**Reception guide robot with a touchscreen**

**Who needs it, and why**
- Hotels, clinics and offices whose front desks are busy or unstaffed.
- Visitors speak to it or touch its screen. It leads them to a mapped place, then returns to its dock.
- It should read as a person-like figure with a face that shows when it listens or speaks. It carries and hands over nothing.

**Volume and maker**
- 120 a year, to order.
- A small builder of service machines, with no laminating room. Tooling must suit 120 sets a year.

**Size and mass**
- At most 650 mm wide and 750 mm long; 1.4 to 1.75 m tall.
- Turns round on the spot in a 1.0 m corridor.
- 45 kg.

**Use**
- Guides at 0.8 m/s and stops short of stairs and obstacles.
- Takes ramps of 10° and sills of 15 mm.
- Runs 10 hours on a charge and recharges overnight.
- Indoors, dry, on hard floors.

**Screen**
- 15.6 inch widescreen, 345 × 194 mm active, fixed by our software.
- Whole touch area 800 to 1,200 mm above the floor, for standing and seated visitors.

**Loads**
- 30 N press on the screen.
- 300 N push at the middle of the front edge.
- 100 kg on the chassis, at rest on a level floor.

**Must fit the existing dock**
- 24 V system, charged at 5 A.
- Two contacts on the rear, 70 mm apart and 86 mm above the floor, with the infrared receiver midway between them.

**Safety and service**
- A stop control cuts the drives while the robot can still speak.
- One technician removes the battery and power electronics without tipping the robot.

# The design

**What the brief turns into**

I expect about 51 kg, so I size for 500 N of weight, with the centre of mass about 450 mm up and 12 mm ahead of the drive axle. The cases are:
- a 10° ramp: 500 × sin 10° = 87 N of thrust;
- a stop from 0.8 m/s before an edge;
- a shove at the shoulder;
- a knee against a leg, which I take as 100 N;
- the brief's three static loads.

**1. Turning in a 1.0 m corridor puts the drive near the middle**

Two driven wheels sit 60 mm behind the base's origin, with a caster near each corner. The farthest point of the 570 × 660 base is then 429 mm from the turning centre, so it sweeps 857 mm. Driven wheels at the rear, in line with the rear casters, would need only two casters but would sweep about 1,225 mm.

**2. Six wheels on a ramp need two of them sprung**

Where a 10° ramp begins, the floor falls 250 × 234 × sin 10° / 484 = 21.0 mm below the line between front and rear casters. A rigid drive wheel would hang in the air there. Each wheel therefore rides on a swing arm with ±6.5° of travel, which gives 21.2 mm up and 21.8 mm down.

The pivot lies 190 mm ahead of the axle and only 42 mm above the floor. Driving and braking thus change the tyre load by 42/190 = 0.22 of their force.

The spring is 2.7 N/mm, pressed from 95 to 60 mm, so it pushes with 94 N. With the lever of 140/190 and the weight of arm and motor, each tyre bears about 100 N. The casters keep 300 N. Stiffer springs would grip better, but with 300 N on the tyres the rear casters would lift at about 112 N of braking. As chosen they stay down to about 175 N.

A polyurethane buffer under a steel bridge ends the upward travel. A rubber one on the spring rod ends the droop.

**3. Hub motors, because little room is left behind the wheels**

The ramp asks 87 × 0.0825 / 2 = 3.6 N m of each wheel. A 6.5 inch hub motor gives 7 N m rated. At 0.8 m/s it turns at 93 rpm, of 174 available. A geared motor behind each wheel would have only 58 mm between swing arm and keel.

- **Axle:** a cap with four M6 screws presses on its flat. The screws clamp with 30 kN, and the cap bends with 15,000 × 8.7 / (46 × 13² / 6) = 101 MPa, the arm under the axle with about 135. 6061-T6 yields at 276.
- **Pivot:** the wheel stands 57 mm outboard of the arm's middle, so with the whole robot resting on two wheels each acetal bush sees about 250 × 57 / 32 / (8 × 14) = 4 MPa.
- **Bearings:** two 6203s in each hub, rated at about 4.7 kN static each, are far above a tyre load of 250 N, even with the whole robot on two wheels.

**4. Two legs, because a mast would block the battery**

The 135 mm wide battery lies low between the wheels and comes out to the rear. A central mast would stand in its way. Two steel tubes, 30 × 30 × 2, leave 168 mm between them and carry the torso, and cables rise beside them inside the legs. A 120 N push at the shoulder, the most that the robot takes in any caster position before it tips forward, bends each tube with about 37 MPa at its deck-screw holes. The knee's 100 N on one leg gives at most 100 × (700 − 168) / 1,650 = 32 MPa there; the leg's skin has still to be tried under it.

Load-bearing shells would save the tubes, but they need laminate or costly moulds. Here the skins carry only themselves and what is mounted on them.

The base is a 4 mm steel plate with two welded 3 mm keels. Their prows run forward below the lidar's line of sight and, with two hangers, hold the 40 × 3 bumper rail. Between the prows, 300 N gives at most 300 × 140 / 4 / 60 = 175 MPa, against 235.

**5. Seeing edges before the casters reach them**

- **Lidar:** looks through a 14 mm slot between bumper and base skin.
- **Front drop sensors:** meet the floor 200 mm ahead of the front casters. At a tyre friction of 0.6 the brakes give 106 N, so 0.8 m/s takes 154 mm. That leaves 46 mm, or 57 ms, to react.
- **Depth camera:** under the chest, watches the floor between the corners. Only over level floor that it has seen may the robot exceed 0.3 m/s.
- **Rear:** the view is shorter, so reversing is limited to 0.3 m/s.

**6. Screen and face**

The screen's middle is 978 mm up and leans back 16°, which puts the active area at 885 to 1,071 mm. Four steel clamps hold it to the chest ribs. A 30 N press on one clamp alone gives 30 × 18 / 20 = 27 MPa.

The face is lit through light guides behind one smoked pane. Driven features would add motors that the brief doesn't need, and neck and arms are fixed for the same reason. The head leans back 35° as a matter of style, so a wedge brings its camera down to 10° above level.

**7. Power that comes out through one hatch**

24 V × 20 Ah = 480 Wh, or 10.7 h at 45 W, and 4 h to refill at 5 A. Power units and chassis board share one sliding deck above the battery. The 21 leads from the rest of the robot lie in a service loop, so once the battery is unplugged the deck draws out with these still connected. The stop button opens the drive relay's coil circuit and leaves the computer on. Supply, Ethernet and stop leads pass the legs; face and camera leads pass the neck.

**Making 120 a year**
- **Curved skins:** 3 mm ABS, thermoformed, trimmed and painted. They need at least 3° of draft and rounded edges. Injection moulds wouldn't pay back.
- **Single-curved skins** (fascia, chest back, back panel, leg liner, neck cover): ABS sheet, laser-cut and hot-bent, with no form tool.
- **Frames and brackets:** S235 sheet, laser-cut and bent; large ones powder-coated, small ones zinc-plated.
- **Swing arms and axle caps:** milled 6061-T6.
- **Drop-sensor holders, camera wedge and depth-camera cradle:** printed PA12, since each kind sets its own angle.
- **Bought:** hub motors, casters, battery, driver, converters, screen, computer, sensors, safety edge, buffers.

**Assembly and service**
1. Weld and coat the chassis; fit casters, bridges and columns.
2. Hang the swing arms with their motors and set the springs.
3. Add lidar, drop sensors, battery tray and deck guides; lower the base skin on; fit rim, bumper and cover.
4. Fit leg liner, torso frame, neck bracket and chest; set the screen in from the front.
5. Add side shells, flanks and arms, then neck cover, head and back panel.
6. Plug up the deck outside; slide in deck and battery; strap the battery and close the hatch.

For service, the hatch gives access to battery and deck with the robot standing.

**Check against the brief**
- Size: met, 583 × 664 × 1,578 mm, within 650 × 750 and 1,400 to 1,750.
- Turning: met, 857 mm.
- Mass: **missed**, about 51 kg against 45. The steel chassis and columns are the price of skins that aren't part of the frame. A question for the buyer: may it stay above 45 kg, and take on the ballast named below? A lighter robot tips more easily.
- Touch height: met, 885 to 1,071 mm, within 800 to 1,200. 30 N press: met, 27 MPa against 235.
- 0.8 m/s: met. Stopping at an edge: to be tested, since it hangs on the 57 ms. Stopping at obstacles: **missed** for high table tops, to be tested for the rest. Lidar and sonars look low and the depth camera looks down, so nothing guards against table tops higher than about 650 mm; the chest needs a sensor that looks forward.
- 10° ramp: torque suffices, travel only just: 0.2 mm in hand upward and 0.8 mm downward, which tolerances and tyre wear may use up. Shorter buffers must add some. It needs a friction of about 0.5; to be tested.
- 15 mm sill: **missed** from rest; with a run-up, to be tested. From rest the front casters would need about 207 N, more than the rated 170 N, so it takes a run-up. When a sill has stopped it, the robot must back off and take it again at up to 0.8 m/s. That gives 51 × 0.8² / 2 = 16 J, against 500 × 0.015 = 7.5 J to lift all of it; the test must show what the blow takes. If too little is left, the robot needs larger casters.
- 10 hours: to be tested. The average may reach 48 W, only 3 W more than I assume, and the two brakes may draw more than that while released. If they do, the battery must grow. Overnight charge: met.
- 300 N at the front: met, 175 MPa.
- 100 kg: to be tested. I estimate up to 150 MPa in the plate, but a corner of the swing-arm notch may yield at about 1.2 times the load.
- Dock: met, contacts 70 mm apart and 86 mm up, receiver midway.
- Stop control: met, since it opens only the drive relay's circuit.
- Service access: met, the 340 mm deck passes the 346 mm hatch opening.
- Face signals, guiding and return to the dock: to be tested with the software, which the model doesn't include.

Two weak spots remain. A sideways push of about 500 × 176 / 1,184 = 74 N at the shoulder tips the robot. The casters must move outward under a base of up to 650 mm, and ballast low down must add what a leaning visitor's push, still to be measured, asks beyond that. It also has no holding brake, so without power it creeps on a slope and must be parked on the level. Each drive wheel needs a spring-applied brake that grips when the power goes and holds more than the ramp's 3.6 N m.

The model that follows doesn't yet have the wider base and its ballast, the shorter buffers, the brakes or the chest's forward sensor, and its springs are still those sized without ballast. Next:
1. Measure a leaning visitor's push, and settle the mass, ballast included, with the buyer.
2. Redraw the base with shorter buffers and a stronger plate: casters 40 mm farther out bend it 170/130 = 1.3 times as much at the keels, and under the 100 kg the notch corner has only 1.2 in hand. Stiffen the springs in proportion to the ballast: left as they are, each 10 kg would lengthen the stop by 154 × 10 / 51 = 30 mm, of 46 in hand. Then repeat the push, turning, ramp, sill and stopping sums with the ballast in.
3. Choose the brakes and try them on the ramp; add the chest's forward sensor and try it on table tops.
4. Time the stop at an edge on a slippery floor.

All four hold up release, and so do the tests named above.

design.py (build123d, millimetres) builds the pieces and their assembly, and ends with product, the parts list, where each made piece names the folder of its shop programs. Its other words: bodies: what moves as one, the first standing still; joins: how the copies of a body hold; joints: a tree, each at 0 in the pose drawn; stops: copies that meet at the end of a range; rolls: how it runs on the floor; springs: their two ends; cables: drawn only; order: each copy with the way it comes from, and how far; show: about six seconds of the product at work; set: formed after fitting; along: threaded on before the wire is fixed; carries: the load of its use; yearly: how many are made in a year; spec: the ratings, loads, sizes and flows of such a product; drives: what moves each axis. Part 1 of 4:

FILE: design.py
"""Reception guide robot: two sprung hub wheels, four casters, chest touchscreen and a lit face."""

import math
from functools import cache

from build123d import *


WALL = 3
DRAFT = 3
SEAM, BOND, LEAD_IN = 0.3, 0.15, 0.5  # gap between covers, allowance at a trimmed rim or glue line, chamfer
CLEAR = {2: 2.4, 3: 3.4, 4: 4.5, 5: 5.5, 6: 6.6, 8: 9}  # clearance holes for screws
PILOT = 2.3  # for 2.9 thread-forming screws
DOWEL, DOWEL_PLAY, SLIP = (5, 10), 0.05, 0.2  # slip: room on each side of a bracket that slides over or between the columns
PEG, PEG_PLAY = (6, 2.5), 0.1  # sets a bonded piece in its place
SLOT_PLAY = 1.5  # of a pair of dowels or pegs, the second has so much more room toward the first
CLINCH_HOLE, STANDOFF_HOLE, RIVET_NUT_HOLE = 5.4, 4.2, 6  # for M4 clinch nuts, M3 clinch standoffs and M4 rivet nuts

# Base shells
BASE_W, BASE_Y, BASE_R, BASE_DRAFT = 570, (-300, 360), (76, 110), 8  # pairs: front, rear
BASE_L = BASE_Y[1] - BASE_Y[0]
RIM_Z, BAND_Z, BUMPER_TOP, NOTCH_Z, NOTCH_Y = 32, 55, 80, 94, -140
RIM_EDGE, BUMPER_EDGE, BUMPER_GAP = 6, 12, 1
RIM_FLANGE, LAP_GAP, BUMPER_T = 38, 1, 15
CROWN_Z, CROWN_Y, CROWN_R, CROWN_EDGE = 320, 170, 1700, 24
LAP_Z, LAP_Y, LAP_R = 288, 120, 1400
BAND_DROP, BAND_OPENING = 6, (420, 430, 70)
FOOT_Z, FOOT_X, FOOT_Y, TOE, FOOT_EDGE = 329, (74, 173), (-76, 199), (-215, 258), 7
FOOT_OPENING = (67, 85, 6)
SONAR_Z, SONAR_X, SONAR_PITCH, SONAR_D, SLEEVE_D = 138, 208, 26, 16, 19
SONAR_BOARD, SONAR_DEPTH, SONAR_SCREWS, SONAR_HOLDER_W, SLEEVE_SQUEEZE = (46, 40, 1.6), 14, 29, 10, 0.4
REAR_Z, CONTACT_X, SOCKET_X, REAR_SONAR_X, RECEIVER_D, RECEIVER_HEAD = 86, 35, 100, 150, 16, 20
HATCH, HATCH_Z, HATCH_GAP = (346, 162, 10), 202, 0.6
LUG, LUG_X, LUG_EDGE, LUG_PEGS = (32, 30, 8), 148, 8, (18, 15)
SWITCH_D, SWITCH_HOLE, JACK_HOLE = 20, 20.5, 8.2

# Legs and torso
TORSO_X, LEG_X, TORSO_EDGE = 166, 84, 12
LEG_FRONT, LEG_REAR, FRONT_LEAN, REAR_LEAN = -71, 191, 8, 6.5
CROTCH_Z, BLADE_R = 700, 55
LEG_SCREW_X, LEG_SCREW_Z, LEG_WASHER = 127, 397, (22, 3, 1.5)

# Chest: v runs up the slope from the middle of the screen, w out of the fascia
CHEST_Y, CHEST_Z, CHEST_LEAN = -150, 978, 16
FASCIA_X, RAIL_W, RAIL_EDGE, CHEST_T = 196, 32, 8, 60
CHEST_FOOT_V, FASCIA_FOOT_V = -334, -303
DECK_Z, DECK_END, DECK_T, DECK_RISE = 1184, 260, 34, 3.5
SHOULDER_R, ARMPIT_R, CHEST_CORNER = 75, 45, 11
SCREEN, SCREEN_BEZEL, SCREEN_BEZEL_T, SCREEN_GASKET_T, SCREEN_W = (345, 194), (402, 266), 2, 1, -0.6
MIC_V, MIC_PITCH, MIC_D, MIC_RIM, MIC_SHANK, MIC_BORE = 148, 35, 15, 1.5, 10, 6

# Flanks and arms: s across, t up their axis from the flank's tip, h outward
FLANK_Y, FLANK_Z, FLANK_LEAN, FLANK_T, FLANK_L = 33, 570, 7, 12, 520
FLANK_HIP, FLANK_TOP = (88, 135, 200), (103, 85)
FLANK_GAP = 1.2  # its rim stands clear of the side shell, so that it seats on the rubber rings alone
ARM_END, ARM_CORNER, ARM_LEAN, ARM_DROOP, ARM_EDGE = 192, (116, 432, 46), 3.5, 8, 15
ARM_HALF, ARM_SLOPE, ARM_DRAFT = 36, 5, 3
INSET_CORNER, INSET_LEAN, INSET_DEPTH, INSET_T = (66, 175, 18), 2.5, 10, 2
STRIPE_HALF, STRIPE_END, STRIPE_R, GUARD_SCREW_AT = 20, 350, 10, (17, 300)
ARM_BOLTS, CORE_HALF, CORE_T, CORE_PLAY = [(-30, 395), (30, 395), (0, 250)], 22, 3, 0.6

# Neck and head: v runs up the face from the middle of the window, w out of it
NECK_W, NECK_Y, NECK_REAR, NECK_LEAN, NECK_EDGE = 162, 55, 147, (23, 29), 6
HEAD_Y, HEAD_Z, HEAD_LEAN = -51, 1450, 35
HEAD, BEZEL_T, BEZEL_EDGE = (452, 324, 56), 30, 10
HEAD_T, HEAD_LAP, HEAD_BACK_EDGE, HEAD_BACK_DRAFT = 85, 6, 18, (32, 6, 14, 6)  # below, beside, above, beside
WINDOW = (366, 244, 16)
EYE, EYE_X, EYE_V, MOUTH, MOUTH_V = (74, 58), 57, 45, (80, 64), -71
CHEVRON = (23, 18, 9)  # half span, rise, stroke
CAMERA_BAR, CAMERA_V, LENS_X, LENS_HOLE = (74, 20, 5), -138, 24, (9, 11)
CAMERA_TILT, CAMERA_LENS, CAMERA_SUNK = 25, (8, 12), 2  # it looks 10 degrees above level, at faces from 1200 to 2000 high at 1 m

# Chassis
PLATE_INSET, PLATE_Z, PLATE_T = 19, 110, 4
PLATE_TOP = PLATE_Z + PLATE_T
EDGE_BREAK = 0.3  # milled on the cut edges of plate and keels, which are too long to tumble
WHEEL_X, WHEEL_D, TYRE_W, AXLE_D, AXLE_FLAT, AXLE_END = 210, 165, 50, 16, 14, 84
AXLE_Y, AXLE_Z, AXLE_COLLAR = 60, WHEEL_D / 2, 22  # just behind the centre of mass, so that the springs don't lift the nose
CASTER_X, CASTER_Y, CASTER_D, CASTER_TRAIL, CASTER_PLATE, CASTER_HOLES = 200, (-214, 270), 76, 24, 64, 46
CASTER_ROOM = 68  # radius that a caster needs to swivel
SWING_X, SWING_W, SWING_T, SWING_TOP, SWING_NOSE, SWING_CRANK = 153, 46, 20, 82, 11, (14, 112)
PIVOT_Y, PIVOT_Z = -130, 42  # a long arm on a low pivot: driving and braking change the tyre's load by only 0.22 of their force
PIN_D, BUSH_D, BUSH_L, BUSH_FLANGE = 8, 12, 14, 1.7
SWING_WINDOW = (28, 80, 7, -66)
CAP_L, CAP_T, CAP_R, CAP_GAP, CAP_BOLTS, CAP_SCREW = 48, 18, 5, 1.5, (26, 28), 6  # four M6 at 9 N m clamp with 30 kN, and bend the cap to 100 MPa and the arm to 135
CAP_RECESS = (AXLE_D + 0.2, AXLE_Z + AXLE_FLAT - AXLE_D / 2 - SWING_TOP - CAP_GAP)
# The springs leave 300 N on the casters. The rear pair stays down under 175 N of braking: more than the rated torque gives, or the tyres' grip at a friction of 1.
SPRING_Y, SPRING_OD, SPRING_WIRE, SPRING_FITTED, SPRING_FREE, SPRING_COILS = 10, 28, 2.5, 60, 95, 9  # 2.7 N/mm: each tyre bears 100 N, and 68 N at full droop
SPRING_POCKET, DROOP_POCKET = (30, 3), (27, 8)
ROD_SLOT, ROD_L, ROD_TOP = (10, 22), 145, 179
TRAVEL = 6.5  # degrees up and down: 22 mm at the wheel, for the foot and the crest of a 10 degree ramp
BRACKET_T, PIVOT_BRACKET_L, PIVOT_BOLTS, PIVOT_DOWELS = 3, 40, 25, 26
BRIDGE_T, BRIDGE_TOP, BRIDGE_FOOT, BRIDGE_BOLT = 4, 168, 34, (12, 22)
PILLAR_L, EDGE = 75, 29
EDGE_X, EDGE_Y = BASE_W / 2 - EDGE, (BASE_Y[0] + EDGE, BASE_Y[1] - EDGE)
RIM_PILLARS = [(x, y) for x in (-EDGE_X, EDGE_X) for y in (-95, 180)] + [(x, EDGE_Y[1]) for x in (-78, 78)]
BAND_BRACKETS = [(side * EDGE_X, y, -90 * side) for side in (-1, 1) for y in (-160, 220)] + [(x, EDGE_Y[0], 180) for x in (-150, 150)]
WHEEL_NOTCH, SWING_NOTCH, LUG_NOTCH = (180, 92), (124, -16, 90), (50, 10)
PLATE_WINDOWS = [(0, -100, 120, 130), (0, 105, 116, 160), (0, 238, 116, 70), (-222, -96, 44, 70), (222, -96, 44, 70)]  # x, y, width, length
KEEL_X, KEEL_Y, KEEL_DEPTH, KEEL_T = 70, (-190, -120, 190, 296), (10, 35), 3
KEEL_HOLES = [(y, -12) for y in (-170, 235)]  # it is screwed down by these while its edges are broken; they lie near the casters, where it bends least
PROW_Z, BUMPER_RAIL_Z, BUMPER_RAIL_T, BUMPER_RAIL_EDGE = (44, 70), (37, 77), 3, 0.5  # the rail is flat bar 40 x 3 with rounded edges
HANGER_Y, HANGER_W, HANGER_T = -135, (44, 14), 3
BATTERY, BATTERY_Y, PAD_T, PAD_FITTED = (135, 250, 70), 110, 6, 4.2
TRAY_T, TRAY_RIM, TRAY_END, TRAY_PLAY = 2, 22, 336, 0.5
RUNNER, RUNNER_X, RUNNER_Y, RUNNER_SCREW_Y = (20, 6), 45, (-10, 342), (8, 194, 322)  # their top is level with the hatch's sill
STRAP, STRAP_Y, STRAP_SCREW_X, STRAP_TONGUE = (30, 1.5), 216, 88, (30, 20)
LIDAR_Y, LIDAR_HOLES, LIDAR_FLANGE = -245, 44, 4  # nothing crosses its plane in the front half circle
MOTOR_GROMMET, FRONT_GROMMET, REAR_GROMMET, LIDAR_GROMMET, GROMMET_D = (95, 0), (105, -200), (118, 285), (0, -194), 20
GROMMETS = [*[(side * x, y) for x, y in (MOTOR_GROMMET, REAR_GROMMET) for side in (-1, 1)], FRONT_GROMMET, LIDAR_GROMMET]
CLIP_BORE, CLIP_RISE, PLATE_CLIP, DECK_CLIP_Z, LEG_CLIP_Z = 15, 11, (105, -130), 182, (540, 720)
PROW_CLIP_Y, CHARGE_CLIP = -245, (78, 310)
BUMPER_LEAD = (KEEL_X + KEEL_T / 2 + CLIP_RISE, sum(PROW_Z) / 2, 8)  # its hole in the rail: x, z, diameter

# A drop sensor in each corner looks outward and down, past its caster: in front through the lidar's slot, behind through the band
# They see the floor 200 ahead of the front casters and 85 outside them, 155 behind the rear ones and 105 outside. Pairs: front, rear
DROP_SENSOR, DROP_HOLES, DROP_EYES, DROP_WINDOW = (30, 13, 13), 37, (18, 7), 32  # eyes: pitch, diameter
DROP_BEARING, DROP_DIP = (30, 45), (35, 45)  # off the line of travel; below level
DROP_R, DROP_Z = (50, 76), (99, 140)  # of the sensor's face; R from the middle of the base's corner
HOLDER_W, HOLDER_TOP, HOLDER_SEAT, HOLDER_PILOT, HOLDER_PLAY = 48, (4, 46), 14, 9, (2, 0.5)  # play in the plate's notch: beside, behind
HOLDER_FOOT, HOLDER_R, HOLDER_SCREWS, HOLDER_PEGS, HOLDER_WINDOW = (74, 15, 4), (22, 59), 64, 40, (36, 23, 4)

# The deck, a shelf behind the hatch, and its units: place, size, screw pattern
DECK, DECK_Y, DECK_TOP, DECK_EAR, DECK_SCREW_Z = (340, 168, 3), 248, 212, 30, (168, 192)
DECK_GROMMETS = [(side * 142, 304) for side in (-1, 1)]  # wide of the way that battery, strap and thumb screws take; the leads' plugs pass their bore
DECK_GUIDE, DECK_GUIDE_T, DECK_GUIDE_FOOT, DECK_LEDGE, DECK_GUIDE_SCREWS, DECK_PLAY = (156, 110), 2, 24, (96, 12), (13, 130), 0.5
LOOP_Y, LOOP_Z, LANE = -70, (200, 254), 7  # the service loop: its front, its lower and upper run, the pitch of its leads
BEND = 3.4  # a lead's radius at a socket, in diameters
DRIVER = ((-99, 215), (130, 97, 33), (118, 80))
CHASSIS_BOARD = ((108, 212), (110, 80, 1.6), [(-20, -35), (-50, 35), (50, -35), (50, 35)])  # the first screw stands beside the Ethernet jack
ETHERNET_JACK, ETHERNET_PLUG = (14, 4), 35  # its mouth, ahead of the module's pins and above the other sockets; an RJ45 plug with its boot
FUSE_BLOCK = ((-74, 298), (80, 56, 30), (68, 0))
CONVERTER_12, CONVERTER_5 = ((10, 192), (74, 50, 24), (64, 0)), ((10, 248), (74, 50, 24), (64, 0))
RELAY, CHARGE_GUARD = ((0, 298), (54, 30, 32), (44, 0)), ((72, 298), (74, 44, 24), (64, 0))
STANDOFF_L, BOARD_HOLE = 8, 3.2

# Sockets, in each unit's own plan
DRIVER_PLUGS = {"right motor": (20, -42), "left motor": (42, -42), "supply": (15, 42), "bus": (42, 42)}
FUSE_PLUGS = {"ground": (-18, -18), "12 V": (0, -18), "5 V": (18, -18), "battery": (-18, 18), "switch": (0, 18), "drives": (18, 18)}
CONVERTER_PLUGS = {"in": (10, 20), "out": (-15, -20), "spare": (15, -20)}
RELAY_PLUGS = {"in": (-8, 8), "out": (8, 8), "coil": (0, -8)}
GUARD_PLUGS = {"plus": (-17, 16), "minus": (0, 16), "socket": (17, 16), "battery": (15, -16), "sense": (-15, -16)}
BATTERY_PLUGS, BATTERY_FUSE_X, BATTERY_HANDLE = {"load": (-32, 45), "charge": (32, 45)}, 53, (90, 34, 20)  # on its rear face
BOARD_PLUGS = {"supply": (38, 32), "stop": (20, 32), "sense": (0, 32), "coil": (-20, 32), "bus": (-47, 0), "ethernet": (-39, -26), "dock": (44, -11), "bumper": (37, -32),
               **{f"sonar {k + 1}": (15 * k - 18, -22) for k in range(5)}, **{f"drop {k + 1}": (11 * k - 7, -32) for k in range(4)}}
COMPUTER_PLUGS = {"supply": (-30, -62), "ethernet": (-10, -62), "lidar": (10, -62), "usb": (30, -62), "video": (-42, -15), "touch": (42, -15), "microphones": (42, 10), "right speaker": (42, -40),
                  "left speaker": (-42, -40), "depth camera": (-42, 10), "camera": (-10, 62), "face": (10, 62), "left antenna": (-42, 38), "right antenna": (42, 38)}
FACE_PLUGS = {"supply": (-68, 76), "serial": (68, 76)}

# Columns and torso frame
TUBE, TUBE_WALL, COLUMN_Y, COLUMN_TOP = 30, 2, 140, 1122
COLUMN_X = LEG_X + TUBE / 2
COLUMN_SLEEVE, SLEEVE_HOLE = (10, 6.4, TUBE), 10.1  # bonded in both walls; keeps a bolt from crushing the tube
COLUMN_FOOT, COLUMN_BOLTS = (52, 100, 8), (26, 72)
COLLAR_Y, COLLAR_X, COLLAR_T, COLLAR_SCREWS, HARNESS = (45, 184), 160, 4, ((142, 58), (142, 172)), (134, 100)
FRAME_T, FRAME_V, FRAME_Z = 2, (-140, 125), (797, 1048)
FRAME_X = LEG_X + TUBE
CHEEK_X, STAY_X = FRAME_X + SLIP, LEG_X - SLIP
STAY_Z, STAY_T, STAY_W, STAY_BOLTS, STAY_SCREW_X = (825, 1020), (2, 3), (40, 70), 20, 60  # pairs: lower, upper
LINER_SCREWS, NECK_BOLTS = (560, 660), (1074, 1108)
LEG_STAY_W = 30
BLOCK, BLOCK_HOLE, BLOCK_SPIGOT, BLOCKS = (30, 12), 6, 14, [(x, v) for x in (-62, 62) for v in (-115, 100)]
COMPUTER, COMPUTER_V, COMPUTER_HOLES = (102, 146, 1.6), -8, (92, 136)
SPACER_D, SPACER_NOSE, SPACER_HOLE = 16, 12, 12.5
FLANK_PAD = (24, SPACER_NOSE, 11)  # a soft rubber ring on each nose, squeezed by 2: it holds the side shell on the spacer and the flank on the arm
RIB_T, RIB_X = 8, 192
LCD, CLAMP_V, CLAMP_T, CLAMP_L, CLAMP_DROP, CLAMP_PITCH = (362, 224, 12), 70, 2, 30, 20, 16
SCREEN_BACK, SCREEN_SCREW_X, SCREEN_ACCESS = SCREEN_W - LCD[2], 174, 9
DEPTH_CAMERA, DEPTH_TILT, DEPTH_HOLES, DEPTH_WINDOW = (90, 25, 25), 20, 45, (86, 30, 4)  # it sees the floor up to 1.2 m ahead of the bumper
CRADLE, CRADLE_SCREWS, CRADLE_RISE = (124, 36, 44), 108, 9
STOP_D, STOP_ROOM, VENT_Z, SPEAKER_Z, SPEAKER_X, SPEAKER_HOLES, USB_Z = 22, 34, (745, 1068), 925, 40, 54, 860

# Inside of neck and head
NECK_CHANNEL, NECK_FOOT_V, NECK_EAR, NECK_WINDOW, NECK_SCREW = (152 - 2 * SLIP, 48), -85, 12, (88, 250, 15), (57, 100)
NECK_FLANGE, PACKER_T = (48, 4), STAY_X - NECK_CHANNEL[0] / 2
HEAD_BOLTS, HEAD_CABLE, HEAD_CABLE_D = [(x, v) for x in (-58, 58) for v in (-38, -10)], (0, -24), 18
HEAD_PLATE_T, HEAD_PLATE_EDGE = 3, 12
HEAD_POSTS, HEAD_POST_D = [(x, v) for x in (-170, 170) for v in (-90, 105)], 18
FACE_BOARD, FACE_V, FACE_HOLES, GUIDE_T, BOARD_POST = (180, 170, 1.6), -5, (166, 156), 12, (10, 12)

STANDING = (Align.CENTER, Align.CENTER, Align.MIN)
HANGING = (Align.CENTER, Align.CENTER, Align.MAX)


def sin(angle):
    return math.sin(math.radians(angle))


def cos(angle):
    return math.cos(math.radians(angle))


def tan(angle):
    return math.tan(math.radians(angle))


def facing(origin, normal, across=(1, 0, 0)):
    """The place whose z is normal."""
    normal = Vector(normal).normalized()
    across = Vector(0, 1, 0) if abs(normal.dot(Vector(across))) > 0.99 else Vector(across)
    return Plane(origin, across - normal * across.dot(normal), normal).location


def grid(width, length, centre=(0, 0)):
    return sorted({(centre[0] + i * width / 2, centre[1] + j * length / 2) for i in (-1, 1) for j in (-1, 1)})


CHEST = Location((0, CHEST_Y, CHEST_Z), (90 - CHEST_LEAN, 0, 0))
FACE = Location((0, HEAD_Y, HEAD_Z), (90 - HEAD_LEAN, 0, 0))
BACK = facing((0, LEG_REAR, FOOT_Z), (0, cos(REAR_LEAN), -sin(REAR_LEAN)), (-1, 0, 0))
FLANK = {side: facing((side * TORSO_X, FLANK_Y, FLANK_Z), (side, 0, 0), (0, side * cos(FLANK_LEAN), -side * sin(FLANK_LEAN))) for side in (-1, 1)}


def spot(place, x, y, z=0):
    return (place * Pos(x, y, z)).position


def side_view(place, v, w):
    point = spot(place, 0, v, w)
    return point.Y, point.Z


def up_back(z):
    """How far up the back a height lies."""
    return (z - FOOT_Z) / cos(REAR_LEAN)


def meet(a, lean_a, b, lean_b):
    """Where two lines cross; each leans from the upright, toward the rear."""
    run = ((b[0] - a[0]) * cos(lean_b) - (b[1] - a[1]) * sin(lean_b)) / sin(lean_a - lean_b)
    return a[0] + run * sin(lean_a), a[1] + run * cos(lean_a)


# Outlines are lists of corners (x, y, radius), counter-clockwise.


def corners_of(corners, closed):
    for k, (x, y, *radius) in enumerate(corners):
        here = Vector(x, y)
        come = here - Vector(*corners[k - 1][:2])
        go = Vector(*corners[(k + 1) % len(corners)][:2]) - here
        if not closed:
            come, go = (go if k == 0 else come), (come if k == len(corners) - 1 else go)
        yield here, come.normalized(), go.normalized(), sum(radius)


def inset(corners, by, closed=True):
    """The parallel outline, so far to the left."""
    result = []
    for here, come, go, radius in corners_of(corners, closed):
        point = here + Vector(0, 0, 1).cross(come + go) * (by / (1 + come.dot(go)))
        result.append((point.X, point.Y, radius and radius - by * math.copysign(1, come.cross(go).Z)))
    return result


def outline(corners):
    """The face inside an outline."""
    ends, edges = [], []
    for here, come, go, radius in corners_of(corners, True):
        half = come.get_angle(go) / 2
        ends.append((here - come * radius * tan(half), here + go * radius * tan(half)))
        if radius:
            middle = here + (go - come).normalized() * radius * (1 / cos(half) - 1)
            edges.append(Edge.make_three_point_arc(ends[-1][0], middle, ends[-1][1]))
    edges += [Edge.make_line(a[1], b[0]) for a, b in zip(ends, ends[1:] + ends[:1]) if (a[1] - b[0]).length > 1e-6]
    face = Face(Wire(edges))
    return face if face.normal_at().Z > 0 else -face


def strip(corners, thickness):
    """The section of a bent sheet; it lies to the left of the corners' line."""
    return outline([*corners, *reversed(inset(corners, thickness, closed=False))])


def panel(width, length, radius):
    return [(i * width / 2, j * length / 2, radius) for i, j in ((-1, -1), (1, -1), (1, 1), (-1, 1))]


def across(face, start, end):
    """A side view (y, z), extruded along x."""
    return Solid.extrude(Plane.YZ.offset(start) * face, (end - start, 0, 0))


def dome(corners, depth, edge, draft=DRAFT, wall=0, sink=0):
    """A drafted block on an outline, its top edge rounded. With wall: the room in its shell; sink carries it on below z = 0."""
    with BuildPart() as block:
        with BuildSketch(Plane.XY.offset(-sink)):
            add(outline(inset(corners, wall / cos(draft) - sink * tan(draft))))
        extrude(amount=depth - wall + sink, taper=draft)
        if edge:
            fillet(block.faces().sort_by(Axis.Z)[-1].edges(), edge - wall)
    return block.part


def drill(places, diameter, depth):
    """Holes that start at the places and run down their z."""
    with Locations(*places):
        Cylinder(diameter / 2, depth, align=HANGING, mode=Mode.SUBTRACT)


def pierce(places, diameter, reach=12):
    """Holes through the wall that the places lie on."""
    with Locations(*places):
        Cylinder(diameter / 2, reach, mode=Mode.SUBTRACT)


def locating_slot(width, turn=0):
    """For the second of two dowels or pegs: it sets the angle, and takes up what their distance strays."""
    with BuildSketch(mode=Mode.PRIVATE) as slot:
        SlotOverall(width + SLOT_PLAY, width, rotation=turn)
    return slot.face()


@cache
def peg():
    with BuildPart() as pin:
        Cylinder(PEG[0] / 2, PEG[1], align=STANDING)
        chamfer(pin.edges().sort_by(Axis.Z)[-1], LEAD_IN)
    return pin.part


def pegs(places):
    """Pegs that stand on the places."""
    pin = peg()
    with Locations(*places):
        add(pin)


# ---------------------------------------------------------------- base shells

BASE_PLAN = [(side * BASE_W / 2, BASE_Y[end], BASE_R[end]) for side, end in ((-1, 0), (1, 0), (1, 1), (-1, 1))]
RIM_PLACE = Location((0, 0, BAND_Z - 1), (0, 180, 0))
RIM_H = BAND_Z - 1 - RIM_Z
COVER_OUT = WALL + LAP_GAP
FOOT_OPENINGS = [(side * (LEG_X - 1 + FOOT_OPENING[0] / 2), COLUMN_Y + 20 - FOOT_OPENING[1] / 2) for side in (-1, 1)]


def on_band(x, z, way):
    """A place on the band's front (way -1) or rear (1) wall, z outward."""
    return facing((x, BASE_Y[way > 0] - way * (z - BAND_Z) * tan(BASE_DRAFT), z), (0, way * cos(BASE_DRAFT), sin(BASE_DRAFT)), (-way, 0, 0))


SONARS = [on_band(x, SONAR_Z, -1) for x in (-SONAR_X, 0, SONAR_X)] + [on_band(x, REAR_Z, 1) for x in (-REAR_SONAR_X, REAR_SONAR_X)]  # rear pairs
SONAR_EYES = [place * Pos(i * SONAR_PITCH / 2, 0, 0) for place in SONARS for i in (-1, 1)]
CONTACTS = [on_band(x, REAR_Z, 1) for x in (-CONTACT_X, CONTACT_X)]
JACK_PLACE, SWITCH_PLACE, DOCK_PLACE, HATCH_PLACE = on_band(SOCKET_X, REAR_Z, 1), on_band(-SOCKET_X, REAR_Z, 1), on_band(0, REAR_Z, 1), on_band(0, HATCH_Z, 1)
HATCH_CUT = HATCH_PLACE * Location((0, 0, -WALL / 2), (BASE_DRAFT, 0, 0))  # the opening is cut along y
HATCH_OPENING = (HATCH[0], HATCH[1] * cos(BASE_DRAFT) + WALL * sin(BASE_DRAFT), HATCH[2])
HATCH_SCREW_AT = grid(2 * LUG_X, HATCH[1] - 2 * LUG_EDGE)
HATCH_SCREWS = [HATCH_PLACE * Location((x, y, 0), 180 * (y < 0)) for x, y in HATCH_SCREW_AT]
LUG_PEG_AT = grid(LUG_PEGS[0], 0, (0, LUG_PEGS[1]))


def base_corner(side, end):
    """A place on the plate in the middle of a front (end 0) or rear (1) corner; y points the way that its drop sensor looks."""
    way = 2 * end - 1
    return Location((side * (BASE_W / 2 - BASE_R[end]), BASE_Y[end] - way * BASE_R[end], PLATE_TOP), 180 * (1 - end) - way * side * DROP_BEARING[end])


HOLDERS = [[base_corner(side, end) for side in (-1, 1)] for end in (0, 1)]
DROP_SEATS = [Location((0, r, z - PLATE_TOP), (90 - dip, 0, 0)) * Pos(0, 0, DROP_SENSOR[2]) for r, z, dip in zip(DROP_R, DROP_Z, DROP_DIP)]
DROP_SIGHT = meet((DROP_R[1], DROP_Z[1] - PLATE_TOP), 90 + DROP_DIP[1], (BASE_R[1] - WALL / 2, BAND_Z - PLATE_TOP), -BASE_DRAFT)  # where a rear beam passes the band
DROP_WINDOWS = [holder * facing((0, *DROP_SIGHT), (0, cos(BASE_DRAFT), sin(BASE_DRAFT))) * Pos(0, 0, WALL / 2) for holder in HOLDERS[1]]


def arch(top, start, radius):
    """All that lies under a line which is level behind y = start and falls in an arc toward the front."""
    run = start - BASE_Y[0] + 30
    with BuildSketch() as sketch:
        with BuildLine():
            front = (start - run, top - radius + math.sqrt(radius**2 - run**2))
            Polyline(front, (front[0], 0), (BASE_L, 0), (BASE_L, top), (start, top))
            TangentArc((start, top), front, tangent=(-1, 0))
        make_face()
    return across(sketch.face(), -BASE_W, BASE_W)


@cache
def base_body(out, top, edge, sink=0):
    """The base's drafted body under its crown, so far outside the band's face."""
    with BuildPart() as body:
        with Locations((0, 0, BAND_Z)):
            add(dome(BASE_PLAN, CROWN_Z, 0, BASE_DRAFT, -out, sink))
        add(arch(top, CROWN_Y, CROWN_R - CROWN_Z + top), mode=Mode.INTERSECT)
        fillet([e for e in body.edges() if e.bounding_box().min.Z > PLATE_TOP and len([f for f in body.faces() if e in f.edges() and f.normal_at(e @ 0.5).Z > 0.5]) == 1], edge)
    return body.part


def band_body(wall=0, sink=0):
    return base_body(-wall, CROWN_Z - BAND_DROP - wall, CROWN_EDGE - wall, sink)


def make_base_band():
    with BuildPart() as band:
        add(band_body())
        add(band_body(WALL, 1), mode=Mode.SUBTRACT)
        with BuildSketch(Plane.XY.offset(HATCH_Z)):
            RectangleRounded(*BAND_OPENING)
        extrude(amount=CROWN_Z, mode=Mode.SUBTRACT)
        with Locations((0, NOTCH_Y, NOTCH_Z)):  # room for the bumper and the lidar's slot
            Box(BASE_W + 10, BASE_L, NOTCH_Z, align=(Align.CENTER, Align.MAX, Align.MAX), mode=Mode.SUBTRACT)
        with BuildSketch(Plane(HATCH_CUT)):
            RectangleRounded(*HATCH_OPENING)
        extrude(amount=30, both=True, mode=Mode.SUBTRACT)
        pierce(SONAR_EYES, SLEEVE_D, 20)
        pierce(DROP_WINDOWS, DROP_WINDOW, 20)
        pierce(CONTACTS, CLEAR[6])
        pierce([JACK_PLACE], JACK_HOLE)
        pierce([SWITCH_PLACE], SWITCH_HOLE)
        pierce([DOCK_PLACE], RECEIVER_D + SEAM)
        pierce([screw * Pos(*at, 0) for screw in HATCH_SCREWS for at in LUG_PEG_AT], PEG[0] + PEG_PLAY)
    return band.part


def make_base_hatch():
    """Battery, fuses and deck lie behind it."""
    with BuildPart() as hatch:
        with BuildSketch():
            add(outline(inset(panel(*HATCH), HATCH_GAP)))
            with Locations((0, HATCH[1] / 4)):
                with GridLocations(70, 11, 3, 5):
                    SlotOverall(56, 4, mode=Mode.SUBTRACT)
        extrude(amount=WALL)
        pierce([(*at, 0) for at in HATCH_SCREW_AT], CLEAR[4])
    return hatch.part


def make_hatch_lug():
    """Bonded behind the edge of the band's opening; the origin is its M4 heat-set insert."""
    with BuildPart() as lug:
        with BuildSketch():
            with Locations((0, LUG[1] / 2 - LUG_EDGE)):
                RectangleRounded(*LUG[:2], 4)
            Circle(2.5, mode=Mode.SUBTRACT)
        extrude(amount=LUG[2])
        pegs([(*at, LUG[2]) for at in LUG_PEG_AT])
    return lug.part


def make_sonar_holder():
    """Nests between a pair of sleeves and is bonded inside the band; the sonar is screwed to it."""
    with BuildPart() as holder:
        with BuildSketch(Plane.XY.offset(-SONAR_DEPTH)):
            RectangleRounded(SONAR_HOLDER_W, SONAR_BOARD[1], 3)
            holes(grid(SONAR_PITCH, 0), SLEEVE_D + SLEEVE_SQUEEZE + 0.2)
            holes(grid(0, SONAR_SCREWS), PILOT)
        extrude(amount=SONAR_DEPTH - WALL - 0.1)
    return holder.part


def foot_pad(side, wall):
    """The raised pad that a leg stands on, with its toe."""
    low = TOE[1]
    flare = (FOOT_Z - low) * tan(BASE_DRAFT)
    profile = [TOE, (FOOT_Y[1] + flare, low), (FOOT_Y[1], FOOT_Z), (FOOT_Y[0], FOOT_Z)]
    section = [(FOOT_X[0] - flare, low - 5), (FOOT_X[1] + flare, low - 5), (FOOT_X[1], FOOT_Z + 1), (FOOT_X[0], FOOT_Z + 1)]
    with BuildPart() as pad:
        add(across(outline(inset(profile, wall)), FOOT_X[0] - 20, FOOT_X[1] + 20))
        with BuildSketch(Plane.XZ):
            add(outline(inset(section, wall)))
        extrude(amount=BASE_L, both=True, mode=Mode.INTERSECT)
        fillet([e for e in pad.edges() if e.center().Z > low + wall + 1], FOOT_EDGE - wall)
    return Pos((side - 1) * sum(FOOT_X) / 2, 0, 0) * pad.part


@cache
def cover_body(wall=0, sink=0):
    with BuildPart() as body:
        add(base_body(COVER_OUT - wall, CROWN_Z - wall, CROWN_EDGE - wall, sink))
        add([foot_pad(side, wall) for side in (-1, 1)])
    return body.part


def make_base_cover():
    with BuildPart() as cover:
        add(cover_body())
        add(cover_body(WALL, 1), mode=Mode.SUBTRACT)
        add(arch(LAP_Z, LAP_Y, LAP_R), mode=Mode.SUBTRACT)
        with BuildSketch(Plane.XY.offset(FOOT_Z)):
            with Locations(*FOOT_OPENINGS):
                RectangleRounded(*FOOT_OPENING)
        extrude(amount=-WALL - 2, mode=Mode.SUBTRACT)
        pierce([(side * x, y, FOOT_Z) for side in (-1, 1) for x, y in COLLAR_SCREWS], CLEAR[4], 8)
    return cover.part


def rim_body(wall=0, sink=0):
    return dome(BASE_PLAN, RIM_H, RIM_EDGE, BASE_DRAFT, wall, sink)


def rim_opening():
    """It is cut back round the rear casters."""
    x, y, wide, far = BASE_W / 2 - RIM_FLANGE, BASE_Y[1] - RIM_FLANGE, CASTER_X + CASTER_ROOM, CASTER_Y[1] + CASTER_ROOM
    bay_y, bay_x = CASTER_Y[1] - CASTER_ROOM / 2, CASTER_X - CASTER_ROOM / 2
    half = [(x, NOTCH_Y - RIM_FLANGE), (x, bay_y - wide + x, 10), (wide, bay_y, 10), (wide, far, CASTER_ROOM), (bay_x, far, 10), (bay_x - 2 * (far - y), y, 10)]
    return outline([*half, *[(-x, *rest) for x, *rest in reversed(half)]])


def make_bottom_rim():
    """Runs round the sides and the rear; the bumper closes the front."""
    with BuildPart() as rim:
        add(rim_body())
        add(rim_body(WALL, 1), mode=Mode.SUBTRACT)
        with BuildSketch():
            add(rim_opening())
        extrude(amount=RIM_H, mode=Mode.SUBTRACT)
        split(bisect_by=Plane.XZ.offset(-NOTCH_Y), keep=Keep.BOTTOM)
        pierce([(x, y, RIM_H) for x, y in RIM_PILLARS], CLEAR[4], 8)
    return rim.part


def make_bumper():
    """A rubber safety edge, bought to length."""
    with BuildPart() as bumper:
        with BuildSketch(Plane.XY.offset(RIM_Z)):
            add(outline(BASE_PLAN))
        extrude(amount=BUMPER_TOP - RIM_Z)
        fillet(bumper.faces().sort_by(Axis.Z)[-1].edges(), BUMPER_EDGE)
        fillet(bumper.faces().sort_by(Axis.Z)[0].edges(), RIM_EDGE)
        with BuildSketch():
            add(outline(inset(BASE_PLAN, BUMPER_T)))
        extrude(amount=BUMPER_TOP, mode=Mode.SUBTRACT)
        split(bisect_by=Plane.XZ.offset(BUMPER_GAP - NOTCH_Y), keep=Keep.TOP)
    return bumper.part


# ---------------------------------------------------------------- chest

SHOULDER = meet(side_view(CHEST, 0, 0), CHEST_LEAN, (0, DECK_Z), 90)
DECK_UNDER = (DECK_END, DECK_Z - DECK_T)
ARMPIT = meet(side_view(CHEST, 0, -CHEST_T), CHEST_LEAN, DECK_UNDER, 90 - DECK_RISE)
CHEST_PROFILE = [
    (*side_view(CHEST, CHEST_FOOT_V, 0), CHEST_CORNER),
    (*side_view(CHEST, CHEST_FOOT_V, -CHEST_T), CHEST_CORNER),
    (*ARMPIT, ARMPIT_R),
    (*DECK_UNDER, CHEST_CORNER),
    (DECK_END, DECK_Z, CHEST_CORNER),
    (*SHOULDER, SHOULDER_R),
]
MICS = [CHEST * Pos((k - 1.5) * MIC_PITCH, MIC_V, 0) for k in range(4)]
CLAMP_SCREWS = [(side, v) for side in (-1, 1) for v in (-CLAMP_V, CLAMP_V)]
SCREEN_SCREW_AT = [(side * SCREEN_SCREW_X, v) for side, v in CLAMP_SCREWS]
CHEST_WINDOW = (68, -10, 26, 70)  # cable way: x, v, width, length
CHEST_FOOT = CHEST * Location((0, CHEST_FOOT_V, -CHEST_T / 2), (90, 0, 0))  # under the lower rail: z points down, y forward


def under_deck(y):
    return y, DECK_UNDER[1] - (DECK_END - y) * tan(DECK_RISE)


def rail_body(wall=0, sink=0):
    return dome(inset(CHEST_PROFILE, -SEAM), RAIL_W, RAIL_EDGE, DRAFT, wall, sink)


def make_left_rail():
    with BuildPart() as rail:
        add(rail_body())
        add(rail_body(WALL, 1), mode=Mode.SUBTRACT)
    return rail.part


def make_right_rail():
    with BuildPart() as rail:
        add(mirror(make_left_rail(), Plane.YZ, mode=Mode.PRIVATE))
    return rail.part


def make_fascia():
    """Black front and shoulder deck, wrapped round the deck's rear edge."""
    with BuildPart() as fascia:
        add(across(strip([under_deck(DECK_END - 35), *CHEST_PROFILE[3:], side_view(CHEST, FASCIA_FOOT_V, 0)], WALL), -FASCIA_X, FASCIA_X))
        with BuildSketch(Plane(CHEST)):
            RectangleRounded(LCD[0] + 1, LCD[1] + 1, 1)
        extrude(amount=-WALL, mode=Mode.SUBTRACT)
        pierce(MICS, MIC_SHANK + 0.2)
        with BuildSketch(Plane.XY.offset(DECK_Z)):
            with Locations((0, NECK_REAR - 0.5)):
                RectangleRounded(NECK_CHANNEL[0] + 3, NECK_REAR - NECK_Y - 6, 2, align=(Align.CENTER, Align.MAX))
        extrude(amount=-WALL, mode=Mode.SUBTRACT)
    return fascia.part


def make_chest_back():
    """The white lower rail, and the back of the chest up to the deck's rear edge."""
    with BuildPart() as back:
        add(across(strip([side_view(CHEST, FASCIA_FOOT_V - 0.5, 0), *CHEST_PROFILE[:3], under_deck(DECK_END - 35.5)], WALL), -FASCIA_X, FASCIA_X))
        with BuildSketch(Plane(CHEST).offset(-CHEST_T)):
            with Locations(*[(side * CHEST_WINDOW[0], CHEST_WINDOW[1]) for side in (-1, 1)]):
                RectangleRounded(*CHEST_WINDOW[2:], 8)
        extrude(amount=WALL, mode=Mode.SUBTRACT)
        pierce([CHEST * Pos(*at, -CHEST_T) for at in SCREEN_SCREW_AT], SCREEN_ACCESS)
        pierce([CHEST * Pos(*at, -CHEST_T) for at in BLOCKS], BLOCK_SPIGOT + PEG_PLAY)
        with BuildSketch(Plane(CHEST_FOOT)):
            RectangleRounded(*DEPTH_WINDOW)
            with GridLocations(CRADLE_SCREWS, 0, 2, 1):
                Circle(CLEAR[3] / 2)
        extrude(amount=-WALL, mode=Mode.SUBTRACT)
        with BuildSketch(Plane(facing((0, *under_deck(COLUMN_Y)), (0, -sin(DECK_RISE), cos(DECK_RISE))))):
            RectangleRounded(NECK_CHANNEL[0] + 10, 80, 6)
        extrude(amount=WALL, mode=Mode.SUBTRACT)
    return back.part


def make_screen_bezel():
    with BuildPart() as bezel:
        with BuildSketch():
            RectangleRounded(*SCREEN_BEZEL, 2)
            Rectangle(*SCREEN, mode=Mode.SUBTRACT)
        extrude(amount=SCREEN_BEZEL_T)
    return bezel.part


def make_microphone_ring():
    with BuildPart() as ring:
        Cylinder(MIC_D / 2, MIC_RIM, align=STANDING)
        chamfer(ring.edges().sort_by(Axis.Z)[-1], LEAD_IN)
        Cylinder(MIC_SHANK / 2, WALL, align=HANGING)
        chamfer(ring.edges().sort_by(Axis.Z)[0], LEAD_IN)
        Hole(MIC_BORE / 2)
    return ring.part


# ---------------------------------------------------------------- legs, torso, flanks and arms

UNDER_CHEST = inset(CHEST_PROFILE, -0.5)
BELLY = meet((LEG_FRONT, FOOT_Z), -FRONT_LEAN, UNDER_CHEST[1][:2], CHEST_LEAN)
BLADE = meet((LEG_REAR, FOOT_Z), REAR_LEAN, UNDER_CHEST[2][:2], 90 - DECK_RISE)


def leg_front(z):
    return LEG_FRONT - (z - FOOT_Z) * tan(FRONT_LEAN), z


def leg_rear(z):
    return LEG_REAR + (z - FOOT_Z) * tan(REAR_LEAN), z


TORSO_PROFILE = [(*leg_front(FOOT_Z - 45), 20), (*leg_rear(FOOT_Z - 45), 20), (*BLADE, BLADE_R), UNDER_CHEST[2], (*BELLY, 40)]
SHOULDER_BOLTS = [spot(FLANK[1], s, t) for s, t in ARM_BOLTS]
LEG_WALL = {side: facing((side * LEG_X, *leg_front(LEG_SCREW_Z)), (side * sin(DRAFT), -cos(DRAFT) * cos(FRONT_LEAN), -cos(DRAFT) * sin(FRONT_LEAN)), (side, 0, 0))
            * Pos((LEG_SCREW_X - LEG_X) / cos(DRAFT), 0, 0) for side in (-1, 1)}


def side_body(wall=0, sink=0):
    return dome(TORSO_PROFILE, TORSO_X - LEG_X, TORSO_EDGE, DRAFT, wall, sink)


def make_left_side_shell():
    """One side of the torso with the outside of its leg."""
    with BuildPart() as shell:
        add(side_body())
        add(side_body(WALL, 1), mode=Mode.SUBTRACT)
        split(bisect_by=Plane.XY.offset(BOND))
        split(bisect_by=Plane.XZ.offset(-FOOT_Z - SEAM), keep=Keep.BOTTOM)
        pierce([(bolt.Y, bolt.Z, TORSO_X - LEG_X) for bolt in SHOULDER_BOLTS], SPACER_HOLE)
        pierce([Plane.YZ.offset(LEG_X).location.inverse() * LEG_WALL[1]], CLEAR[4])
    return shell.part


def make_right_side_shell():
    with BuildPart() as shell:
        add(mirror(make_left_side_shell(), Plane.YZ, mode=Mode.PRIVATE))
    return shell.part


def make_waist_liner():
    """The inner walls of both legs, the roof between them and the belly flap."""
    bend = 2 * WALL
    flap_top = (leg_front(BELLY[1] - 8), (*leg_front(CROTCH_Z - WALL), bend), (leg_front(CROTCH_Z)[0] + 20, CROTCH_Z - WALL))
    with BuildPart() as liner:
        with BuildSketch(Plane.XZ):
            add(strip([(LEG_X, FOOT_Z), (LEG_X, CROTCH_Z, bend + WALL), (-LEG_X, CROTCH_Z, bend + WALL), (-LEG_X, FOOT_Z)], WALL))
        extrude(amount=BASE_L, both=True)
        knee, roof_front = CROTCH_Z - 25, leg_front(CROTCH_Z)[0] + 12
        sides = [leg_front(FOOT_Z), leg_rear(FOOT_Z), leg_rear(knee + 10), (leg_rear(knee + 10)[0], CROTCH_Z + 1), (roof_front, CROTCH_Z + 1), (roof_front, knee + 10), leg_front(knee + 10)]
        add(across(outline(sides), -LEG_X, LEG_X), mode=Mode.INTERSECT)
        add(across(strip(flap_top, WALL), bend + WALL + 1 - LEG_X, LEG_X - bend - WALL - 1))
        add(across(strip([flap_top[0], leg_front(CROTCH_Z + bend)], WALL), 0.5 - LEG_X, LEG_X - 0.5))
        pierce([facing((side * LEG_X, COLUMN_Y, z), (1, 0, 0)) for side in (-1, 1) for z in LINER_SCREWS], CLEAR[4])
    return liner.part


STAY_WEBS = [BACK * Pos(0, up_back(z) - (leg_rear(z)[0] - COLUMN_Y) * sin(REAR_LEAN), 0) for z in STAY_Z]
PANEL_SCREWS = [web * Pos(x, 0, 0) for web in STAY_WEBS for x in (-STAY_SCREW_X, STAY_SCREW_X)]
SPEAKERS = [BACK * Pos(x, up_back(SPEAKER_Z), 0) for x in (-SPEAKER_X, SPEAKER_X)]
SPEAKER_SCREWS = [place * Pos(x, y, 0) for place in SPEAKERS for x, y in grid(SPEAKER_HOLES, SPEAKER_HOLES)]
STOP_PLACE, USB_PLACE = STAY_WEBS[1], BACK * Pos(0, up_back(USB_Z), 0)


def make_back_panel():
    """Service hatch with vents, speaker grilles and the stop button's hole."""
    top = (BLADE[0] - 85, BLADE[1] - 85 * tan(DECK_RISE))
    with BuildPart() as hatch:
        add(across(strip([leg_rear(CROTCH_Z + 1), (*BLADE, BLADE_R), top], WALL), 1 - LEG_X, LEG_X - 1))
        with BuildSketch(Plane(BACK)):
            with Locations(*[(0, up_back(z)) for z in VENT_Z]):
                with GridLocations(70, 11, 2, 4):
                    SlotOverall(56, 4)
            with Locations(*[(x, up_back(SPEAKER_Z) + k * 8) for x in (-SPEAKER_X, SPEAKER_X) for k in (-1, 0, 1)]):
                SlotOverall(46, 4)
            with Locations(*[(x, up_back(SPEAKER_Z) + k * 8) for x in (-SPEAKER_X, SPEAKER_X) for k in (-2, 2)]):
                SlotOverall(34, 4)
        extrude(amount=-WALL, mode=Mode.SUBTRACT)
        pierce(PANEL_SCREWS, CLEAR[4])
        pierce(SPEAKER_SCREWS, CLEAR[3])
        pierce([STOP_PLACE, USB_PLACE], STOP_D + 0.3)
    return hatch.part


def make_leg_washer():
    with BuildPart() as washer:
        Cylinder(LEG_WASHER[0] / 2, LEG_WASHER[1], align=STANDING)
        chamfer(washer.edges().sort_by(Axis.Z)[-1], LEG_WASHER[2])
        Hole(CLEAR[4] / 2)
    return washer.part


def flank_body(wall=0, sink=0):
    hip, top = FLANK_HIP, FLANK_TOP
    shield = [(0, -14, 16), hip, (top[0], FLANK_L, top[1]), (-top[0], FLANK_L, top[1]), (-hip[0], *hip[1:])]
    return dome(shield, FLANK_T, 7, 10, wall, sink)


def make_flank():
    with BuildPart() as flank:
        add(flank_body())
        add(flank_body(WALL, 1), mode=Mode.SUBTRACT)
        split(bisect_by=Plane.XY.offset(FLANK_GAP))
        pierce([(s, t, FLANK_T) for s, t in ARM_BOLTS], SPACER_HOLE)
    return flank.part


# An arm's pieces are drawn from the front: x out from the flank, y up, z across from the arm's middle.
ARM_CHEEK = Location((0, ARM_END, ARM_HALF), (ARM_SLOPE, 0, 0))


def hook(corner, lean, left, bottom, radius=0):
    """An outline with a drooping top and a leaning outer side that meet in the corner."""
    h, t, _ = corner
    return [(left, bottom, radius), (h - (t - bottom) * tan(lean), bottom, radius), corner, (left, t + (h - left) * tan(ARM_DROOP), radius)]


def on_arm(s, t, under=0):
    """A place on the arm's outer side, z outward."""
    h = ARM_CORNER[0] - (ARM_CORNER[1] - t) * tan(ARM_LEAN) - abs(s) * tan(ARM_DRAFT) / cos(ARM_LEAN)
    return facing((h, t, s), (cos(ARM_LEAN), -sin(ARM_LEAN), math.copysign(tan(ARM_DRAFT), s))) * Pos(0, 0, -under)


def arm_body(wall=0, sink=0):
    """Half an arm with the bevelled recess in its cheek; it runs on past the flank and the lower end."""
    with BuildPart() as body:
        add(dome(hook(ARM_CORNER, ARM_LEAN, -35, ARM_END - 35, 25), 2 * ARM_HALF, 0, ARM_DRAFT, wall, sink))
        split(bisect_by=Plane(ARM_CHEEK).offset(-wall), keep=Keep.BOTTOM)
        fillet(body.faces().sort_by(Axis.Z)[-1].edges(), ARM_EDGE - wall)
        mouth = [(-x, *rest) for x, *rest in reversed(inset(hook(INSET_CORNER, INSET_LEAN, -60, -60), -INSET_DEPTH))]
        with Locations(ARM_CHEEK * Rot(0, 180, 0)):
            add(dome(mouth, INSET_DEPTH, 0, 45, -wall, 1), mode=Mode.SUBTRACT)
    return body.part


def make_arm_shell():
    with BuildPart() as shell:
        add(arm_body())
        add(arm_body(WALL, 1), mode=Mode.SUBTRACT)
        split(bisect_by=Plane.XY.offset(BOND / 2))
        split(bisect_by=Plane.YZ.offset(BOND))
        split(bisect_by=Plane.XZ.offset(-ARM_END), keep=Keep.BOTTOM)
        notch = [(STRIPE_END, -1), (FLANK_L, -1), (FLANK_L, STRIPE_HALF), (STRIPE_END, STRIPE_HALF, STRIPE_R)]
        add(across(outline(notch), 0, 2 * ARM_CORNER[0]), mode=Mode.SUBTRACT)
        pierce([on_arm(*GUARD_SCREW_AT)], CLEAR[3])
    return shell.part


def make_arm_counter_shell():
    with BuildPart() as shell:
        add(mirror(make_arm_shell(), Plane.YZ, mode=Mode.PRIVATE))
    return shell.part


def make_arm_inset():
    with BuildPart() as plate:
        with BuildSketch():
            add(outline(inset(hook(INSET_CORNER, INSET_LEAN, 0, 0), SEAM)))
        extrude(amount=INSET_T)
    return plate.part

def make_arm_core():
    """The bow that carries the shells and shows between them."""
    under, bend = WALL + CORE_HALF * tan(ARM_DRAFT) + 0.05, 2 * CORE_T + 1
    corner = (ARM_CORNER[0] - CORE_PLAY * tan(ARM_LEAN), ARM_CORNER[1] - CORE_PLAY, ARM_CORNER[2])
    heel, toe, shoulder, root = inset(hook(corner, ARM_LEAN, -under, ARM_END - under), under)
    (ear, upper), lower = ARM_BOLTS[1], ARM_BOLTS[2][1]
    with BuildPart() as core:
        with BuildSketch():
            add(strip([(0, lower + 9), (*heel[:2], bend), (*toe[:2], bend), shoulder, (*root[:2], bend), (0, upper)], CORE_T))
        extrude(amount=CORE_HALF, both=True)
        half = [(upper - 9, ear + 10, 6), (upper + 8, ear + 10, 6), (upper + 26, CORE_HALF)]
        add(across(outline([*[(t, -s, *r) for t, s, *r in half], *reversed(half)]), 0, CORE_T))
        pierce([facing((0, t, s), (1, 0, 0)) for s, t in ARM_BOLTS], CLEAR[5])
        pierce([facing((on_arm(0, lower, under).position.X, lower, 0), (cos(ARM_LEAN), -sin(ARM_LEAN), 0))], 12)  # for the driver
        pierce([on_arm(side * GUARD_SCREW_AT[0], GUARD_SCREW_AT[1], WALL) for side in (-1, 1)], 3)
    return core.part


# ---------------------------------------------------------------- neck and head

NECK_WEB = facing((0, NECK_REAR, DECK_Z), (0, cos(NECK_LEAN[1]), sin(NECK_LEAN[1])), (-1, 0, 0)) * Pos(0, 0, -WALL)  # inside the cover's rear wall
NECK_SCREWS = [NECK_WEB * Pos(x, NECK_SCREW[1], 0) for x in (-NECK_SCREW[0], NECK_SCREW[0])]
FEATURES = [(-EYE_X, EYE_V, EYE, 0), (EYE_X, EYE_V, EYE, 0), (0, MOUTH_V, MOUTH, 180)]
CAMERA_SCREW_AT = grid(84, 0)
CAMERA_SEAT = Location((0, CAMERA_V, -CAMERA_SUNK), (CAMERA_TILT, 0, 0)) * Pos(0, 0, -CAMERA_LENS[1])
WEDGE_PEGS = [(x, CAMERA_V + 2) for x, _ in CAMERA_SCREW_AT]
CAMERA_SLOT = (2 * LENS_X + 14, 16, 5)


def make_neck_cover():
    """One sheet wrapped round the bracket."""
    lines, gaps = [((y, DECK_Z), -lean) for y, lean in zip((NECK_Y, NECK_REAR), NECK_LEAN)], (0, 1.6)
    foot = [meet(*line, (0, DECK_Z + gap), 90) for line, gap in zip(lines, gaps)]
    top = [meet(*line, side_view(FACE, 0, -HEAD_T - gap), HEAD_LEAN) for line, gap in zip(lines, gaps)]
    with BuildPart() as form:
        add(across(outline([*foot, *reversed(top)]), -NECK_W / 2, NECK_W / 2))
        fillet([e for e in form.edges() if e.bounding_box().size.Z > 100], NECK_EDGE)
    with BuildPart() as neck:
        add(Solid.thicken(Shell([face for face in form.faces() if face.bounding_box().size.Z > 100]), -WALL))
        with Locations(NECK_WEB * Pos(0, NECK_SCREW[1], 0)):
            Box(2 * SEAM, 400, 4 * WALL, mode=Mode.SUBTRACT)
        pierce(NECK_SCREWS, CLEAR[4])
    return neck.part


def bezel_body(wall=0, sink=0):
    return dome(panel(*HEAD), BEZEL_T, BEZEL_EDGE, DRAFT, wall, sink)


def make_head_bezel():
    with BuildPart() as bezel:
        add(bezel_body())
        add(bezel_body(WALL, 1), mode=Mode.SUBTRACT)
        with BuildSketch(Plane.XY.offset(BEZEL_T)):
            RectangleRounded(*WINDOW)
            with Locations((0, CAMERA_V)):
                RectangleRounded(*CAMERA_BAR)
        extrude(amount=-WALL - 1, mode=Mode.SUBTRACT)
    return bezel.part


HEAD_BACK_H = HEAD_T - BEZEL_T + HEAD_LAP
HEAD_BACK_PLACE = FACE * Location((0, 0, HEAD_LAP - BEZEL_T), (0, 180, 0))


def head_back_body(wall=0, sink=0):
    """The back of the head falls away fastest under the chin."""
    rim = inset(panel(*HEAD), WALL + 2 * SEAM)
    with BuildPart() as back:
        for z in (-sink, HEAD_BACK_H - wall):
            below, right, above, left = (z * tan(draft) + wall / cos(draft) for draft in HEAD_BACK_DRAFT)
            (x0, y0, r), _, (x1, y1, _), _ = rim
            r -= wall + z * tan(HEAD_BACK_DRAFT[1])
            with BuildSketch(Plane.XY.offset(z)):
                add(outline([(x0 + left, y0 + below, r), (x1 - right, y0 + below, r), (x1 - right, y1 - above, r), (x0 + left, y1 - above, r)]))
        loft(ruled=True)
        fillet(back.faces().sort_by(Axis.Z)[-1].edges(), HEAD_BACK_EDGE - wall)
    return back.part


def make_head_back():
    with BuildPart() as back:
        add(head_back_body())
        add(head_back_body(WALL, 1), mode=Mode.SUBTRACT)
        pierce([(x, v, HEAD_BACK_H) for x, v in HEAD_BOLTS + HEAD_POSTS], CLEAR[4])
        pierce([(*HEAD_CABLE, HEAD_BACK_H)], HEAD_CABLE_D)
    return back.part


def make_face_window():
    with BuildPart() as window:
        with BuildSketch():
            add(outline(inset(panel(*WINDOW), 0.5)))
        extrude(amount=WALL)
    return window.part


def make_camera_bar():
    with BuildPart() as bar:
        with BuildSketch():
            add(outline(inset(panel(*CAMERA_BAR), SEAM)))
            with GridLocations(LENS_X, 0, 3, 1):
                SlotOverall(*LENS_HOLE[::-1], rotation=90, mode=Mode.SUBTRACT)
        extrude(amount=WALL)
    return bar.part


def chevron(play=0):
    """The lit stroke of an eye; the mouth's is upside down."""
    span, rise, stroke = CHEVRON
    line = inset([(-span, -rise / 2), (0, rise / 2), (span, -rise / 2)], -stroke / 2, closed=False)
    corners = [(x, y, 3) for x, y, _ in line + inset(line, stroke, closed=False)[::-1]]
    return outline(inset(corners, -play))


def lens(width, height):
    """Lies in the mask, behind the window; the light guide in its middle lights it through the edge."""
    with BuildPart() as disc:
        with BuildSketch():
            Ellipse(width / 2 - BOND, height / 2 - BOND)
            add(chevron(BOND), mode=Mode.SUBTRACT)
        extrude(amount=WALL)
    return disc.part


def make_eye_lens():
    return lens(*EYE)


def make_mouth_lens():
    return lens(*MOUTH)


def make_light_mask():
    """Nests in the bezel's rounded edge, backs the window and carries all that is in the face."""
    flat = (BEZEL_T - BEZEL_EDGE) * tan(DRAFT) + BEZEL_EDGE / cos(DRAFT)
    with BuildPart() as mask:
        with BuildSketch():
            add(outline(inset(panel(*HEAD), flat)))
            for x, v, (width, height), _ in FEATURES:
                with Locations((x, v)):
                    Ellipse(width / 2, height / 2, mode=Mode.SUBTRACT)
            with Locations((0, CAMERA_V + 2)):
                RectangleRounded(*CAMERA_SLOT, mode=Mode.SUBTRACT)
            holes(HEAD_POSTS + FACE_SCREW_AT + WEDGE_PEGS[:1], PEG[0] + PEG_PLAY)
            with Locations(WEDGE_PEGS[1]):
                add(locating_slot(PEG[0] + PEG_PLAY), mode=Mode.SUBTRACT)
        extrude(amount=WALL)
    return mask.part


def make_camera_wedge():
    """Bonded behind the mask."""
    with BuildPart() as wedge:
        with BuildSketch(Plane.XY.offset(-2 * WALL)):
            with Locations((0, CAMERA_V + 2)):
                RectangleRounded(96, 22, 3)
                RectangleRounded(*CAMERA_SLOT, mode=Mode.SUBTRACT)
        extrude(amount=-2 * CAMERA_LENS[1])
        split(bisect_by=Plane(CAMERA_SEAT), keep=Keep.TOP)
        pegs([(*at, -2 * WALL) for at in WEDGE_PEGS])
        drill([CAMERA_SEAT * Location((*at, 0), (180, 0, 0)) for at in CAMERA_SCREW_AT], 3, 4.5)  # for M2 heat-set inserts
    return wedge.part


def make_light_guide():
    with BuildPart() as guide:
        with BuildSketch():
            add(chevron())
        extrude(amount=GUIDE_T)
    return guide.part


# ---------------------------------------------------------------- chassis

SIDES = (-1, 1)
CASTERS = [(side * CASTER_X, y) for side in SIDES for y in CASTER_Y]
CASTER_BOLTS = [bolt for centre in CASTERS for bolt in grid(CASTER_HOLES, CASTER_HOLES, centre)]
PIVOT_BOLT_AT = [at for side in SIDES for at in grid(PIVOT_BOLTS, 0, (side * SWING_X, PIVOT_Y))]
BRIDGE_Y, BRIDGE_SPAN = sum(SWING_NOTCH[1:]) / 2, SWING_NOTCH[2] - SWING_NOTCH[1]
BRIDGE_HOLES = (2 * BRIDGE_BOLT[0], BRIDGE_SPAN + 2 * BRIDGE_BOLT[1])
BRIDGE_BOLT_AT = [at for side in SIDES for at in grid(*BRIDGE_HOLES, (side * SWING_X, BRIDGE_Y))]
COLUMN_BOLT_AT = [at for side in SIDES for at in grid(*COLUMN_BOLTS, (side * COLUMN_X, COLUMN_Y))]
PIVOT_DOWEL_AT = [at for side in SIDES for at in grid(0, PIVOT_DOWELS, (side * SWING_X, PIVOT_Y))]
COLUMN_DOWEL_AT = [at for side in SIDES for at in grid(0, COLUMN_BOLTS[1], (side * COLUMN_X, COLUMN_Y))]
TRAY_SCREW_AT, STRAP_SCREW_AT = [(side * RUNNER_X, y) for side in SIDES for y in RUNNER_SCREW_Y], grid(2 * STRAP_SCREW_X, 0, (0, STRAP_Y))
DECK_GUIDE_X = DECK[0] / 2 + DECK_PLAY + DECK_GUIDE_T
